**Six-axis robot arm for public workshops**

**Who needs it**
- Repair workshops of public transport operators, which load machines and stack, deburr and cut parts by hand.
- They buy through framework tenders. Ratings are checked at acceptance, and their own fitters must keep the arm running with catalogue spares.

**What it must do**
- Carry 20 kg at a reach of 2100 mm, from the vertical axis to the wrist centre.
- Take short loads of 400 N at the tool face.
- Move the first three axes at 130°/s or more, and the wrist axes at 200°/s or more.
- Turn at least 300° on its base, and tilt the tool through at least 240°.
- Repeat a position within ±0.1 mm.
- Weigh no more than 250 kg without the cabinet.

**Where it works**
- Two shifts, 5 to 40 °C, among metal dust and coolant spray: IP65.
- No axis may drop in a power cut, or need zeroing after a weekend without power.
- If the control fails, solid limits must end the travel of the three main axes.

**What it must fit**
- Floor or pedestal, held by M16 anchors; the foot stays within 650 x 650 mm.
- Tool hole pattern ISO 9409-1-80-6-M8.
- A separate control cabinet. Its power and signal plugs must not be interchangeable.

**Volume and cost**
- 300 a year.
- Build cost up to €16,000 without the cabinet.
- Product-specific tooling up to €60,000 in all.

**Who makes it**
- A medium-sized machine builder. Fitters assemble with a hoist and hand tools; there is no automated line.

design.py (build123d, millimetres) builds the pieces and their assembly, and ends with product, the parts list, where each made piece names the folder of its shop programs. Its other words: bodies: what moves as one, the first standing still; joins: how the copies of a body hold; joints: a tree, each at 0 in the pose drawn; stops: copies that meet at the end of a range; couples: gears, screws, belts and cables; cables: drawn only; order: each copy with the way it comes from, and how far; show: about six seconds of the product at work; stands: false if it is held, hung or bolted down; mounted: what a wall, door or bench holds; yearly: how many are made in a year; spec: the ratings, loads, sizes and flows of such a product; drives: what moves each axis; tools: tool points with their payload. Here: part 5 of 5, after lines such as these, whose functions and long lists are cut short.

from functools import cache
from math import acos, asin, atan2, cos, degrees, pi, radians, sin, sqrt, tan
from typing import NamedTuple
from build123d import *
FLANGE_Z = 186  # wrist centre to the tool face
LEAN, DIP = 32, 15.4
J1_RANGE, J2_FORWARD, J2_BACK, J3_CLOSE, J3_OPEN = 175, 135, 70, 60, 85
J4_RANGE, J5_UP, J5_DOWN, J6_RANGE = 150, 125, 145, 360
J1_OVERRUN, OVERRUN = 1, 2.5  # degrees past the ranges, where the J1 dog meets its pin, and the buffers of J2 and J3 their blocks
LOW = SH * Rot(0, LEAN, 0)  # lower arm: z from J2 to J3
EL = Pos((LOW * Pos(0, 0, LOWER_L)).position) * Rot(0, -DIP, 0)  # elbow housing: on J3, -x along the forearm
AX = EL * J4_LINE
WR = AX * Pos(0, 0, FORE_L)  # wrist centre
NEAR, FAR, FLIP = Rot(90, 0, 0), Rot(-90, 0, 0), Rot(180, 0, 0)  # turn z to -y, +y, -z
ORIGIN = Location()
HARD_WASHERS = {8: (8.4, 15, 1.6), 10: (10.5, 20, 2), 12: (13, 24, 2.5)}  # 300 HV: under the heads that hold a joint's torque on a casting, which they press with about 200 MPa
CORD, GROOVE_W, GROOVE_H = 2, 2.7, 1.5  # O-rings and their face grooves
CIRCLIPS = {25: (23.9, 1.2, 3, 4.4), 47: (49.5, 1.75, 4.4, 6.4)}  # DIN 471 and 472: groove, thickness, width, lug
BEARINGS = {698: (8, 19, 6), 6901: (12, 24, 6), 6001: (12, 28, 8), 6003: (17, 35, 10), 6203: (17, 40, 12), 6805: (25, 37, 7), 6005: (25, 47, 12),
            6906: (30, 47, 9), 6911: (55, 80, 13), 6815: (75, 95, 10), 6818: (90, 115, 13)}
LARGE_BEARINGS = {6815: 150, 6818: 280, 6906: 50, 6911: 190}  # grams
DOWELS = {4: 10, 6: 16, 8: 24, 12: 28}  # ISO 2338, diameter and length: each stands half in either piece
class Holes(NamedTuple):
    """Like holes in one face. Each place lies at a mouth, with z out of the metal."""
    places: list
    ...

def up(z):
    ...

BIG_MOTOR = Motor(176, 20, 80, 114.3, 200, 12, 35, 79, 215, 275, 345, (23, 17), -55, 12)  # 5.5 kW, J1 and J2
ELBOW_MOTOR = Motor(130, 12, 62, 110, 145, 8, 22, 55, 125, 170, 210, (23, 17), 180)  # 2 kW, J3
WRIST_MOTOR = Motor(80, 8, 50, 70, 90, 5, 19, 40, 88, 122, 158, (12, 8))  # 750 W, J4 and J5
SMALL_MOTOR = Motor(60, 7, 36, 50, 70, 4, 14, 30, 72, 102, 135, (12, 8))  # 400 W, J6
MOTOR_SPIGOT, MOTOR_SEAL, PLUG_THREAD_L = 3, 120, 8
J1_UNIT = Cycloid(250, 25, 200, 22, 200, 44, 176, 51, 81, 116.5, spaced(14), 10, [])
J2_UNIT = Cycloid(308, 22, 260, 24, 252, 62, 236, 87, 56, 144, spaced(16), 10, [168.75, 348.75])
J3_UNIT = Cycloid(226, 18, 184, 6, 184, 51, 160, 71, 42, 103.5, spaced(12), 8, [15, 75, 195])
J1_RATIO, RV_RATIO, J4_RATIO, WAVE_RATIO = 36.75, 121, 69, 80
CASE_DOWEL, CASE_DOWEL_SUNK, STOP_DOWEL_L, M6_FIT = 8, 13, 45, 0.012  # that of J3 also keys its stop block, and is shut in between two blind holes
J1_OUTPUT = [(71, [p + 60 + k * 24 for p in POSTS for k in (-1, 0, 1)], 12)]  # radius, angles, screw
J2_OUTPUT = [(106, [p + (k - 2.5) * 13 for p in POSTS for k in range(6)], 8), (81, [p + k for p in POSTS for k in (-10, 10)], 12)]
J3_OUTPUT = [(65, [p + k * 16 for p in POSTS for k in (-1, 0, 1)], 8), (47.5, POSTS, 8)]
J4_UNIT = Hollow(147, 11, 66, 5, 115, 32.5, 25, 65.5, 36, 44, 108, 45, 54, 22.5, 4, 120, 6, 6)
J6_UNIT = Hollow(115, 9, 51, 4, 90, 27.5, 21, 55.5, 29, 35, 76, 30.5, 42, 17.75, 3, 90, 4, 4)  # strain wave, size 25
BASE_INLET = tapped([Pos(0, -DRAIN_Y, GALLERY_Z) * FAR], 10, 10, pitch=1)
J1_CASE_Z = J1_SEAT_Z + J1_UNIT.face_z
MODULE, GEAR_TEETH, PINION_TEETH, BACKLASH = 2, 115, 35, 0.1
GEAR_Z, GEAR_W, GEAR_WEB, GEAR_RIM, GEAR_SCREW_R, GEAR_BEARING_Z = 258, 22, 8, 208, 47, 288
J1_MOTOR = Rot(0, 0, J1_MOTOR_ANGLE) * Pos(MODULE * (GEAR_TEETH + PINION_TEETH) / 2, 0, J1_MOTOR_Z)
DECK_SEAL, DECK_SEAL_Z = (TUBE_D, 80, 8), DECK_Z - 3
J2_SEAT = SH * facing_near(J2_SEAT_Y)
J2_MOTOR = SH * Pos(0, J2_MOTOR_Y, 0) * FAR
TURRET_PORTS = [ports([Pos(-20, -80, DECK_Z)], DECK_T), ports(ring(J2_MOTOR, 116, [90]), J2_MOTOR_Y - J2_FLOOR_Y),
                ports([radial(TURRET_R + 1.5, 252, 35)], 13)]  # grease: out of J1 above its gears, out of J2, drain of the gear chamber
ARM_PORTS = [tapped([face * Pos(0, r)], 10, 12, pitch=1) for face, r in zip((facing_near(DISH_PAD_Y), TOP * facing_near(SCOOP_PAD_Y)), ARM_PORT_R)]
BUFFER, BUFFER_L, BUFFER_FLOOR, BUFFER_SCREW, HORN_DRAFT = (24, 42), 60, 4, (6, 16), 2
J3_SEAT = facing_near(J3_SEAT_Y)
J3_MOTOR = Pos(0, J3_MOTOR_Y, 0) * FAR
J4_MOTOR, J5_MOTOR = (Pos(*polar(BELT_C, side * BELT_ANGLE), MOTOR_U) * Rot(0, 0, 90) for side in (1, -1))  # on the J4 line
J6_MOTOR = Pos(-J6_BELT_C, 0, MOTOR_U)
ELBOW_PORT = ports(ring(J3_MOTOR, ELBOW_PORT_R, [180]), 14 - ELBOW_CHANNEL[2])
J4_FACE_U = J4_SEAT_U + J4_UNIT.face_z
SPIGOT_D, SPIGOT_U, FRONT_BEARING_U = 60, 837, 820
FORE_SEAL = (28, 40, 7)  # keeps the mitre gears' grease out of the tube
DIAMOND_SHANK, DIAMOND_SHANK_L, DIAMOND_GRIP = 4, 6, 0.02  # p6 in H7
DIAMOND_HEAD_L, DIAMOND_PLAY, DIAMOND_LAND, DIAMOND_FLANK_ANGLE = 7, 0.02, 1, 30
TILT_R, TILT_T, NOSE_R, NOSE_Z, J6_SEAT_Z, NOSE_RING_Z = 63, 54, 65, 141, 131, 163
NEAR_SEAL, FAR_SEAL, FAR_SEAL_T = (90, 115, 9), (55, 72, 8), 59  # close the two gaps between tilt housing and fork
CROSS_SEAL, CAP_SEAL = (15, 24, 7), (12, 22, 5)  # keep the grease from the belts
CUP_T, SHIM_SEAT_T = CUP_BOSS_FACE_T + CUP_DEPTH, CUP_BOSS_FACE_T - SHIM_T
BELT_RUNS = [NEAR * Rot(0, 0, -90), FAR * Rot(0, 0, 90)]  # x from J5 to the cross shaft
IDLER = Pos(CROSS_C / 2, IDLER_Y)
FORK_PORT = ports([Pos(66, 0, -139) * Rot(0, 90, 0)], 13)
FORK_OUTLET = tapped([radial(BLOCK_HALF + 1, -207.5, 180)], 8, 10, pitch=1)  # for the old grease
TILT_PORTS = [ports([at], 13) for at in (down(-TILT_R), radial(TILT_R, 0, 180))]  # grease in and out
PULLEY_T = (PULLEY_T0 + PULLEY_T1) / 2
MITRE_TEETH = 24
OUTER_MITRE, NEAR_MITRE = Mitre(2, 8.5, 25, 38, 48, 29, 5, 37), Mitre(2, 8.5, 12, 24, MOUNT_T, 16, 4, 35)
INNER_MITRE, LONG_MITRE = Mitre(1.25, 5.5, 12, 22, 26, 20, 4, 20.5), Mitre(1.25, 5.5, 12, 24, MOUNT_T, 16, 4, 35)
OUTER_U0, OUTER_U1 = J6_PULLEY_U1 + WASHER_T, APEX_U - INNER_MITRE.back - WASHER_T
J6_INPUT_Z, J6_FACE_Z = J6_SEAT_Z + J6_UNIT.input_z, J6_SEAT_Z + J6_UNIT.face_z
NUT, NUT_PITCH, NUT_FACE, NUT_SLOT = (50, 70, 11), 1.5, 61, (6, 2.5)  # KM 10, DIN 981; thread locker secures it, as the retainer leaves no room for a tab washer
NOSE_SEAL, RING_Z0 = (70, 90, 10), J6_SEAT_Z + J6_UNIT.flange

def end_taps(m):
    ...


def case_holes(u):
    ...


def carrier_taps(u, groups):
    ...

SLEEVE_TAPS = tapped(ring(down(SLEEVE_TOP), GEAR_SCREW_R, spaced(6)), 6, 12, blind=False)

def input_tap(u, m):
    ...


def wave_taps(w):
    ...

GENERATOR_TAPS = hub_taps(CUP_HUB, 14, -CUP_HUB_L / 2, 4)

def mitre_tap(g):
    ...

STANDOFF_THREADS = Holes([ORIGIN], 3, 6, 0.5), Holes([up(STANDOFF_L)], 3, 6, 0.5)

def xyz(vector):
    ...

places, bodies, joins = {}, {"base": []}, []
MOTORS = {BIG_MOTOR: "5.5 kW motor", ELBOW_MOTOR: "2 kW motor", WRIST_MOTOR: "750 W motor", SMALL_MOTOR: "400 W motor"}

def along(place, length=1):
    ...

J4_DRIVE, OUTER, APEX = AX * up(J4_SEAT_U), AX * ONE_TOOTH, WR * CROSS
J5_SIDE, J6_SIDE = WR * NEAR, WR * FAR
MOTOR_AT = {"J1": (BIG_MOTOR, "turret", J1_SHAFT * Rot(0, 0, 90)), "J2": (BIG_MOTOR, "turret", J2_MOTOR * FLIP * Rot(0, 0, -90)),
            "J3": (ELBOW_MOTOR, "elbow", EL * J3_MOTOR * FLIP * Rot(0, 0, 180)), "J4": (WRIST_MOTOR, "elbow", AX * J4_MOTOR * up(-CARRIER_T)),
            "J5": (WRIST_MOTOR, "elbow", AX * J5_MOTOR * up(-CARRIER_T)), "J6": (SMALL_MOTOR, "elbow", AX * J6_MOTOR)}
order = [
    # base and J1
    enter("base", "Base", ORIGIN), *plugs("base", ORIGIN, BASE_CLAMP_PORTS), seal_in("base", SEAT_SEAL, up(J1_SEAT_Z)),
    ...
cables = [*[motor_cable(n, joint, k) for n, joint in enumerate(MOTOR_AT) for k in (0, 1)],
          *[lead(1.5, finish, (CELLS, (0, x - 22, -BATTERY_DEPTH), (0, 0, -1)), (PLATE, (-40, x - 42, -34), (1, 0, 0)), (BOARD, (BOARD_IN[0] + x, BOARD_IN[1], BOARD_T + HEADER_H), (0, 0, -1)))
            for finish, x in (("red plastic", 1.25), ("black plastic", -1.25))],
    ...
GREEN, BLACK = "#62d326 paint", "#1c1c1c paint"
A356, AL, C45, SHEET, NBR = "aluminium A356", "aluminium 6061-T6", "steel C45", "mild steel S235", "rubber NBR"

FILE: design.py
# The aluminium castings are solution-treated and aged (T6) before they are machined
MADE = {"Base": ("ductile iron", GREEN), "Connector plate": (AL, GREEN), "Connector gasket": (NBR, "black rubber"), "Bottom cover": (SHEET, GREEN),
        "Bottom gasket": (NBR, "black rubber"), "Wiper": (NBR, "black rubber"), "Wiper ring": (SHEET, GREEN), "Battery board": ("FR4", "green plastic"),
        **dict.fromkeys(("J1 stop", "J2 stop"), ("structural steel S355", GREEN)), "Adapter ring": (A356, GREEN), "Cable tube": (AL, "dark grey aluminium"), "Centre gear": ("case-hardening steel 16MnCr5", "bright steel"),
        "J1 pinion": ("case-hardening steel 16MnCr5", "bright steel"), "Turret": (A356, GREEN), "J1 dog": ("wear steel 450 HB", GREEN),
        **dict.fromkeys(("J1 zero block", "J2 zero block", "J3 zero block", "J2 stop block", "J3 stop block"), (AL, GREEN)),
        "Lower arm": (A356, GREEN), "Elbow housing": (A356, GREEN), "Belt cover": (SHEET, GREEN), "Belt gasket": (NBR, "black rubber"),
        "J4 collar": (AL, GREEN), "J4 hub": (AL, "aluminium"), "Forearm tube": (A356, GREEN), "Wrist fork": (A356, GREEN),
        "Wrist cover": (A356, GREEN), "Cover gasket": (NBR, "black rubber"), "Tilt housing": (A356, GREEN), "Nose ring": (AL, GREEN), "Tool flange": (C45, "blackened steel"),
        **dict.fromkeys(("Inner shaft", "Cross shaft"), ("hardened shaft steel", "bright steel")),
        **dict.fromkeys(("J4 motor pulley", "J5 motor pulley", "J6 motor pulley", "J5 pulley", "J6 pulley", "Wrist pulley"), ("aluminium 7075-T6", "aluminium")),
        **dict.fromkeys(("J4 pulley", "Motor carrier", "Cartridge", "J5 cap"), (AL, "aluminium")),
        **dict.fromkeys(("Outer shaft", "J5 input shaft", "J6 input shaft", "Clamp ring", "Eccentric"), (C45, "bright steel")),
        "Bearing retainer": (AL, "aluminium"), "Middle bush": ("phosphor bronze", "bronze"),
        **dict.fromkeys(("Trunnion", "J5 sleeve"), (C45, "nickel"))}
MOTOR_DATA = {BIG_MOTOR: ("400 V 5.5 kW, 19 N m", 17500), ELBOW_MOTOR: ("400 V 2 kW, 7.2 N m", 8200), WRIST_MOTOR: ("230 V 750 W, 2.4 N m", 3200), SMALL_MOTOR: ("230 V 400 W, 1.27 N m", 1800)}  # rating, grams
CYCLOIDS = {"J1": (J1_UNIT, J1_OUTPUT, "hollow cycloidal reducer, 36.75 to 1, 1170 N m", 6200, 9800), "J2": (J2_UNIT, J2_OUTPUT, "cycloidal reducer, 121 to 1, 1840 N m", 7600, 21500),
            "J3": (J3_UNIT, J3_OUTPUT, "cycloidal reducer, 121 to 1, 690 N m", 4000, 8200)}  # grams of case and carrier
WAVES = {"J4": (J4_UNIT, "hollow cycloidal bearing reducer, size 140, 69 to 1, 200 N m, tilting moment 1160 N m, bore 36", 3100, 1350, 400),
         "J6": (J6_UNIT, "strain wave reducer, hollow unit 25, 80 to 1, 63 N m, bore 29, output circle 61", 1428, 420, 200)}
CUP_SET = "strain wave reducer, cup component set 32 with Oldham coupling, 80 to 1, 118 N m"
BATTERY = "panel battery holder IP65 with a screwed drawer and lead, for a lithium pack 3.6 V, 2 x ER14505 with fuse"
MITRES = {"Outer mitre gear": (OUTER_MITRE, 150), "Near mitre gear": (NEAR_MITRE, 115), "Inner mitre gear": (INNER_MITRE, 34), "Long mitre gear": (LONG_MITRE, 82)}
SHAFT_SEALS = {"Deck seal": (DECK_SEAL, 39), "Forearm seal": (FORE_SEAL, 9), "Cross shaft seal": (CROSS_SEAL, 4), "Cap seal": (CAP_SEAL, 3),
               "Near pivot seal": (NEAR_SEAL, 70), "Far pivot seal": (FAR_SEAL, 28), "Nose seal": (NOSE_SEAL, 52)}  # grams
STANDARDS = {"Cap screw": "ISO4762", "Button screw": "ISO7380", "Set screw": "ISO4026", "Washer": "ISO7089", "Dowel pin": "ISO2338"}


def threads(*patterns, male=False):
    return [{"male": male, "d": h.d, "pitch": h.pitch, "from": xyz(p.position), "to": xyz((p * up(-h.depth)).position)} for h in patterns for p in h.places if h.pitch]


def bought(name, material, finish, grams, *tapped_holes, **more):
    return {"bought": name, "material": material, "finish": finish, "grams": grams} | ({"threads": threads(*tapped_holes)} if tapped_holes else {}) | more


def steel(name, grams, *tapped_holes, **more):
    return bought(name, "alloy steel", "bright steel", grams, *tapped_holes, **more)


def rubber(name, grams, **more):
    return bought(name, "rubber", "black rubber", grams, **more)


def plug_thread(d, at):
    return Holes([at * up(PLUG_THREAD_L)], d, PLUG_THREAD_L, 1 if d > 8 else 0.75)


pieces = {name: {"folder": name.lower().replace(" ", "_"), "material": material, "finish": finish} for name, (material, finish) in MADE.items()}
for m, (rating, grams) in MOTOR_DATA.items():
    name = f"AC servo motor {rating}, flange {m.square}, with 24 V brake and absolute encoder"
    pieces[f"{MOTORS[m]} frame"] = bought(name, "electrical steel", BLACK, round(0.6 * grams))
    pieces[f"{MOTORS[m]} rotor"] = steel(name, round(0.22 * grams), *end_taps(m))
    for part, share, d, socket in zip(("brake", "encoder"), (0.14, 0.04), m.threads, m.sockets):
        pieces[f"{MOTORS[m]} {part}"] = bought(name, "aluminium", BLACK, round(share * grams), threads=threads(plug_thread(d, socket), male=True))
        pieces[f"Motor plug M{d}"] = bought(f"circular cable plug M{d}, keyed, with coupling nut", "zinc", "black plastic", round(0.2 * d * d), plug_thread(d, ORIGIN))
for joint, (u, groups, name, case_grams, carrier_grams) in CYCLOIDS.items():
    pieces[f"{joint} reducer case"] = bought(name, "ductile iron", GREEN, case_grams, *case_holes(u))
    pieces[f"{joint} reducer carrier"] = bought(name, "alloy steel", GREEN, carrier_grams, *carrier_taps(u, groups))
pieces["J1 reducer input sleeve"] = steel(CYCLOIDS["J1"][2], 2250, SLEEVE_TAPS)
pieces["J2 reducer input gear"] = steel(CYCLOIDS["J2"][2], 1400, input_tap(J2_UNIT, BIG_MOTOR))
pieces["J3 reducer input gear"] = steel(CYCLOIDS["J3"][2], 560, input_tap(J3_UNIT, ELBOW_MOTOR))
for joint, (w, name, *grams) in WAVES.items():
    for part, mass, taps in zip(("housing", "output", "input"), grams, ((), wave_taps(w)[:1], wave_taps(w)[1:])):
        pieces[f"{joint} reducer {part}"] = steel(name, mass, *taps)
for name, (g, grams) in MITRES.items():
    pieces[name] = steel(f"mitre gear, module {g.module}, {MITRE_TEETH} teeth, hardened, bore {g.bore} with keyway, mounting distance {g.back}", grams, mitre_tap(g))
for number, (d, od, width) in BEARINGS.items():
    for part, share in (("inner", 0.3), ("outer", 0.7)):
        pieces[f"Bearing {number} {part} ring"] = (steel(f"ball bearing {number}-2RS, {d} x {od} x {width}", share * LARGE_BEARINGS[number])
                                                   if number in LARGE_BEARINGS else {"bought": f"BEARING {number}"})
for name, ((d, od, width), grams) in SHAFT_SEALS.items():
    pieces[name] = rubber(f"rotary shaft seal {d} x {od} x {width}, type A, nbr", grams)
name = f"polyurethane stop buffer, 90 Shore A, {BUFFER[0]} x {BUFFER[1]} x {BUFFER_L}, bonded to a steel plate"
pieces["J3 buffer plate"], pieces["J3 buffer"] = bought(name, SHEET, "zinc steel", 30), bought(name, "TPU", "black rubber", 61)
for clip, d, count, grams in (("Cable clip", 30, "eight", (18, 4, 11)), ("Harness clip", 50, "twelve", (29, 6, 34))):
    name = f"P-clip {d} mm, long leg, rubber-lined steel, M6"
    pieces[f"{clip} band"], pieces[f"{clip} liner"] = bought(name, SHEET, "zinc steel", grams[0]), rubber(name, grams[1])
    pieces[f"{clip} insert"] = rubber(f"slit multi-hole strain relief insert with two flanges, for a {d} mm clamp, nbr, punched for {count} cables", grams[2])
for m, (d, od, thickness) in HARD_WASHERS.items():
    pieces[f"Hard washer M{m}"] = steel(f"hardened washer ISO {7092 if m == 8 else 7089}, {d} x {od} x {thickness}, 300 HV", round(0.0062 * (od * od - d * d) * thickness, 1))
for d, (groove, thickness, width, _) in CIRCLIPS.items():
    kind = "shaft circlip DIN 471" if groove < d else "bore circlip DIN 472"
    pieces[f"Circlip {d}"] = bought(f"{kind}, {d} x {thickness}", "spring steel", "blackened steel", round(0.022 * d * thickness * width, 1), flexible=True)
for name in places:
    kind, _, size = name.rpartition(" ")
    if kind in STANDARDS:
        pieces[name] = {"bought": f"{STANDARDS[kind]} {size}", "finish": {"Button screw": "zinc steel", "Dowel pin": "bright steel"}.get(kind, "blackened steel")}
    elif kind == "O-ring":
        pieces[name] = {"bought": f"ORING {size}x{CORD}"}
    elif kind == "Key":
        width, length = map(int, size.split("x"))
        pieces[name] = steel(f"parallel key DIN6885 A {width} x {width} x {length}, steel C45", round(0.007 * width * width * length, 1))
    elif kind == "Grease plug":
        d = int(size[1:])
        pieces[name] = bought(f"taper screw plug DIN906 M{d}x1, steel, hexagon socket {d // 2}", SHEET, "blackened steel", 0.4 * d, threads=threads(Holes([ORIGIN], d, 8, 1), male=True))
pieces |= {
    "J5 reducer circular spline": steel(CUP_SET, 445), "J5 reducer flexspline": steel(CUP_SET, 178), "J5 reducer wave generator": steel(CUP_SET, 267, GENERATOR_TAPS),
    "Dowel pin": {"bought": f"ISO2338 {CASE_DOWEL}x{DOWELS[CASE_DOWEL]}"},
    "Diamond pin": steel(f"diamond locating pin, hardened and ground, head {J4_UNIT.dowel - DIAMOND_PLAY} x {DIAMOND_HEAD_L}, shank {DIAMOND_SHANK} p6 x {DIAMOND_SHANK_L}", 1.4),
    "Needle bearing": steel("drawn cup needle bearing HK1214-2RS, sealed, 12 x 16 x 14", 8),
    "Thrust washer": bought("bronze thrust washer 12 x 22 x 1.5", "sintered bronze", "bronze", 3),
    "Friction shim": steel("diamond-coated friction shim for a size 32 flexspline, 26 x 52 x 0.15", 1.6),
    **{f"Crossed roller bearing {side} ring": bought("crossed roller bearing 50 x 80 x 13, split outer ring, 20.9 kN, sealed", "bearing steel", "ground steel", grams)
       for side, grams in (("inner", 113.2), ("outer", 156.8))},
    "Lock nut": steel("slotted bearing lock nut KM 10, M50x1.5, DIN 981, 70 x 11, set with medium-strength thread locker", 145, Holes([up(NUT[2])], NUT[0], NUT[2], NUT_PITCH)),
    "Elbow belt": rubber("timing belt round-tooth 5 mm, 12 wide, endless, 310 long, 62 teeth", 13, flexible=True),
    "Wrist belt": rubber("timing belt round-tooth 5 mm, 12 wide, endless, 525 long, 105 teeth", 22, flexible=True),
    "J6 belt": rubber("timing belt round-tooth 5 mm, 9 wide, endless, 210 long, 42 teeth", 6.5, flexible=True),
    "End washer": steel("extra large washer ISO 7094, 13.5 x 44 x 4", 43), "Serrated washer": bought("serrated lock washer DIN 6798 A 5.3", "spring steel", "zinc steel", 0.4),
    "J1 stop bush": bought("polyurethane spring bush, 90 Shore A, 30 x 44 x 66", "TPU", "black rubber", 64),
    "J2 buffer": bought("polyurethane spring bush, 90 Shore A, 28 x 56 x 24", "TPU", "black rubber", 53),
    f"Dowel pin {CASE_DOWEL}x{STOP_DOWEL_L}": steel(f"hardened dowel pin {CASE_DOWEL} m6 x {STOP_DOWEL_L}, steel, ISO 8734", 17.6),
    "Tube bush": bought("press-in cable bush with a rounded mouth, for a 54 mm bore", "PA6", "black plastic", 8),
    "Grommet": rubber("slit multi-hole sealing grommet for a 50 mm hole, 7 mm wall, nbr, punched for eight cables", 25),
    "Slot plug": rubber("oblong blanking grommet for a 22 x 92 slot, 8 mm wall, nbr", 12),
    "Harness seal": rubber("slit multi-hole sealing insert for a 50 mm bore, nbr, punched for thirteen cables", 36),
    "Deck insert": rubber("slit multi-hole sealing insert with a flange, IP65, for a 72 mm bore, nbr, punched for twelve cables", 63),
    "Gauge cap": bought("protective plug for a 12 mm hole", "LDPE", "#1428e0 plastic", 2),
    "Heavy-duty connector": bought("heavy-duty connector 24B, bulkhead housing with lever and insert, 500 V, 40 A and 10 A contacts", "aluminium A380", "grey paint", 330),
    "Signal connector": bought("heavy-duty connector 10B, bulkhead housing with lever and insert, 42 contacts of 10 A", "aluminium A380", "grey paint", 200),
    "Battery holder": bought(BATTERY, "ABS", "black plastic", 25), "Battery pack": bought(BATTERY, "ABS", "black plastic", 48),
    "Standoff": bought("brass standoff M3 x 10 with a 6 mm stud", "brass", "brass", 2.2, threads=threads(STANDOFF_THREADS[0], male=True) + threads(STANDOFF_THREADS[1])),
    "Earth terminal": bought("crimp ring terminal M5, 4 mm2", "copper", "tin", 2)}


def hinge(name, on, moves, at, limits=None):
    return {"name": name, "type": "hinge", "on": on, "moves": moves, "at": xyz(at.position), "axis": along(at)} | ({"range": limits} if limits else {})


def runs(body, on, at):
    """A rotor or shaft; its joint has the name of its body."""
    return hinge(body, on, body, at)


def couple(follows, drive, between, **how):
    return {"follows": follows, "drive": drive, "between": between} | how


def drive(joint, copy, rated, peak, speed, **more):
    name = MOTORS[MOTOR_AT[joint][0]]
    return {"joint": joint, "by": [f"{name} frame-{copy}", f"{name} rotor-{copy}"], "rated": rated, "peak": peak, "speed": speed, "brake": True} | more

def greasing(inlet_frame, inlet, outlet_frame, outlet):
    """Fresh grease goes in at one plug and pushes the old out at the other."""
    ends = [xyz((frame * port.places[0] * up(-10)).position) for frame, port in ((inlet_frame, inlet), (outlet_frame, outlet))]
    return {"of": "grease", "bar": 0.3, "in": ends[0], "out": ends[1]}


J3_POSE = LEAN + DIP  # closed from square
product = {
    "name": "Six-axis industrial robot, 20 kg, 2100 mm",
    "yearly": 300,
    "pieces": pieces,
    "bodies": bodies,
    # All screws but the two for earth are set with thread locker, which also seals those that break into a grease or belt room. Flanges
    # without an O-ring or a gasket are put together with liquid gasket, and so is that of the J1 case, whose screws lead past its O-ring.
    "joins": joins,
    "joints": [
        hinge("J1", "base", "turret", up(J1_CASE_Z), [-J1_RANGE, J1_RANGE]),
        hinge("J2", "turret", "lower arm", J2_SEAT * FLIP, [-J2_FORWARD - LEAN, J2_BACK - LEAN]),
        hinge("J3", "lower arm", "elbow", EL * J3_SEAT * FLIP, [round(J3_POSE - J3_CLOSE, 1), J3_POSE + J3_OPEN]),
        hinge("J4", "elbow", "forearm", AX * up(J4_FACE_U), [-J4_RANGE, J4_RANGE]),
        hinge("J5", "forearm", "tilt", J6_SIDE, [-J5_DOWN, J5_UP]),
        hinge("J6", "tilt", "flange", WR * up(J6_FACE_Z), [-J6_RANGE, J6_RANGE]),
        runs("J1 input", "turret", up(GEAR_Z)), runs("J1 rotor", "turret", J1_MOTOR), runs("J2 rotor", "turret", J2_MOTOR), runs("J3 rotor", "elbow", EL * J3_MOTOR),
        runs("J4 input", "elbow", J4_DRIVE), runs("J4 rotor", "elbow", AX * J4_MOTOR),
        runs("J5 input", "forearm", J5_SIDE * up(CUP_T)), runs("J5 cross shaft", "forearm", APEX * NEAR * up(CUP_T)),
        runs("outer shaft", "forearm", AX * up(FRONT_BEARING_U)), runs("J5 rotor", "elbow", AX * J5_MOTOR),
        runs("J6 input", "tilt", WR * up(J6_SEAT_Z)), runs("J6 front shaft", "tilt", J6_SIDE * up(CUP_T)), runs("J6 rear shaft", "forearm", APEX * FAR * up(CUP_T)),
        runs("inner shaft", "forearm", AX * up(OUTER_U1)), runs("J6 rotor", "elbow", AX * J6_MOTOR),
        *[runs(f"{joint} idler", "forearm", WR * run * IDLER * up(PULLEY_T)) for joint, run in zip(("J5", "J6"), BELT_RUNS)]],
    # The controller keeps to the ranges, and keeps the arm off the floor and off its own base. The stops lie beyond them
    "stops": [*[{"joint": "J1", "at": side * (J1_RANGE + J1_OVERRUN), "between": ["J1 dog-1", "J1 stop-1"]} for side in (1, -1)],
              {"joint": "J2", "at": -J2_FORWARD - LEAN - OVERRUN, "between": ["J2 buffer-1", "J2 zero block-1"]},
              {"joint": "J2", "at": J2_BACK - LEAN + OVERRUN, "between": ["J2 buffer-1", "J2 stop block-1"]},
              {"joint": "J3", "at": round(J3_POSE - J3_CLOSE - OVERRUN, 1), "between": ["J3 buffer-1", "J3 zero block-1"]},
              {"joint": "J3", "at": J3_POSE + J3_OPEN + OVERRUN, "between": ["J3 buffer-2", "J3 stop block-1"]}],
    # J4 also turns the forearm against its two shafts, and J5 turns the nose against the J6 cross shaft. The controller
    # cancels this; each couple names one drive only, and "with" only one joint, though J6 turns with J5 too
    "couples": [
        couple("J1 input", "J1", ["J1 reducer input sleeve-1", "J1 reducer carrier-1"], ratio=-J1_RATIO, unit=True),
        couple("J1 rotor", "J1 input", ["J1 pinion-1", "Centre gear-1"], ratio=-GEAR_TEETH / PINION_TEETH),
        couple("J2 rotor", "J2", ["J2 reducer input gear-1", "J2 reducer carrier-1"], ratio=RV_RATIO, unit=True),
        couple("J3 rotor", "J3", ["J3 reducer input gear-1", "J3 reducer carrier-1"], ratio=-RV_RATIO, unit=True),
        couple("J4 input", "J4", ["J4 reducer input-1", "J4 reducer output-1"], ratio=-J4_RATIO, unit=True),
        couple("J4 rotor", "J4 input", ["J4 motor pulley-1", "J4 pulley-1"], belt="Elbow belt-1"),
        couple("J5 input", "J5", ["J5 reducer wave generator-1", "J5 reducer flexspline-1"], ratio=WAVE_RATIO, unit=True),
        couple("J5 cross shaft", "J5 input", ["Wrist pulley-1", "Wrist pulley-2"], belt="Wrist belt-1"),
        couple("J5 idler", "J5 input", ["Bearing 6203 outer ring-1", "Wrist pulley-2"], belt="Wrist belt-1", crossed=True),
        couple("outer shaft", "J5 cross shaft", ["Outer mitre gear-1", "Near mitre gear-1"], ratio=1),
        couple("J5 rotor", "outer shaft", ["J5 motor pulley-1", "J5 pulley-1"], belt="Elbow belt-2"),
        couple("J6 input", "J6", ["J6 reducer input-1", "J6 reducer output-1"], ratio=-WAVE_RATIO, unit=True),
        couple("J6 front shaft", "J6 input", ["Long mitre gear-3", "Long mitre gear-2"], ratio=-1),
        couple("J6 rear shaft", "J6 front shaft", ["Wrist pulley-3", "Wrist pulley-4"], belt="Wrist belt-2"),
        couple("J6 idler", "J6 front shaft", ["Bearing 6203 outer ring-2", "Wrist pulley-4"], belt="Wrist belt-2", crossed=True),
        couple("inner shaft", "J6 rear shaft", ["Inner mitre gear-1", "Long mitre gear-1"], ratio=1),
        couple("J6 rotor", "inner shaft", ["J6 motor pulley-1", "J6 pulley-1"], belt="J6 belt-1")],
    "drives": [drive("J1", 1, 1170, 2900, 148), drive("J2", 2, 1840, 4600, 148), drive("J3", 1, 690, 1720, 148), drive("J4", 1, 118, 304, 222),
               drive("J5", 2, 118, 304, 222, **{"with": "J4"}), drive("J6", 1, 63, 137, 222, **{"with": "J4"})],
    "tools": [{"on": "Tool flange-1", "at": xyz((WR * up(FLANGE_Z)).position), "payload_kg": 20}],
    # Supply rails, all from the cabinet through the two heavy-duty connectors:
    #   motor power from six servo drives: at 3 x 400 V J1 and J2 19 A (57 A peak, 4 mm2), J3 7 A (21 A peak, 1.5 mm2); at 3 x 230 V J4 and J5 4.8 A, J6 2.8 A (0.75 mm2)
    #   brakes, 24 V, 4 A in all, from each drive's brake output, as a pair in that motor's power cable
    #   encoders, 5 V, 0.2 A each, with RS-485 to each drive, in that motor's encoder cable
    #   encoder backup, 3.6 V, under 1 mA, from the battery pack through the board's six diodes to the signal connector and the encoder cables
    #   protective earth, 4 mm2, from the power connector to a screw of its own on the base and one on the plate, and to each motor in its power cable
    # Breakers and fuses are in the cabinet, the battery's in its pack. The stop buttons of cabinet and pendant cut the drives' power and drop all brakes.
    # The harness is of cable for 360 degrees of twist a metre, and its loops hang in a sleeve; it is drawn bare and untwisted
    "cables": cables,
    "order": order,
    "stands": False,
    "mounted": ["Base-1"],
    "spec": {"grams": 250000, "ip": 65, "loads": [{"on": "Tool flange-1", "newtons": 400}], "mates": [["Tool flange-1", "PCD 80"]],
             "flows": [greasing(ORIGIN, BASE_INLET, ORIGIN, TURRET_PORTS[0]), greasing(LOW, ARM_PORTS[0], ORIGIN, TURRET_PORTS[1]), greasing(LOW, ARM_PORTS[1], EL, ELBOW_PORT),
                       greasing(WR, FORK_PORT, WR, FORK_OUTLET), greasing(WR, TILT_PORTS[0], WR, TILT_PORTS[1])]},
    "show": [{"move": {"J1": 50, "J2": -70, "J3": 25, "J5": -35}, "seconds": 1.2},
             {"move": {"J2": -88, "J3": 35, "J5": -22, "J6": 90}, "seconds": 0.7},
             {"move": {"J2": -45, "J3": 45, "J5": -75}, "seconds": 0.8},
             {"move": {"J1": -130, "J4": 80, "J6": -90}, "seconds": 1.5},
             {"move": {"J2": -75, "J3": 70, "J5": 40}, "seconds": 0.8},
             {"move": {"J1": 0, "J2": 0, "J3": 0, "J4": 0, "J5": 0, "J6": 0}, "seconds": 1.4}]}
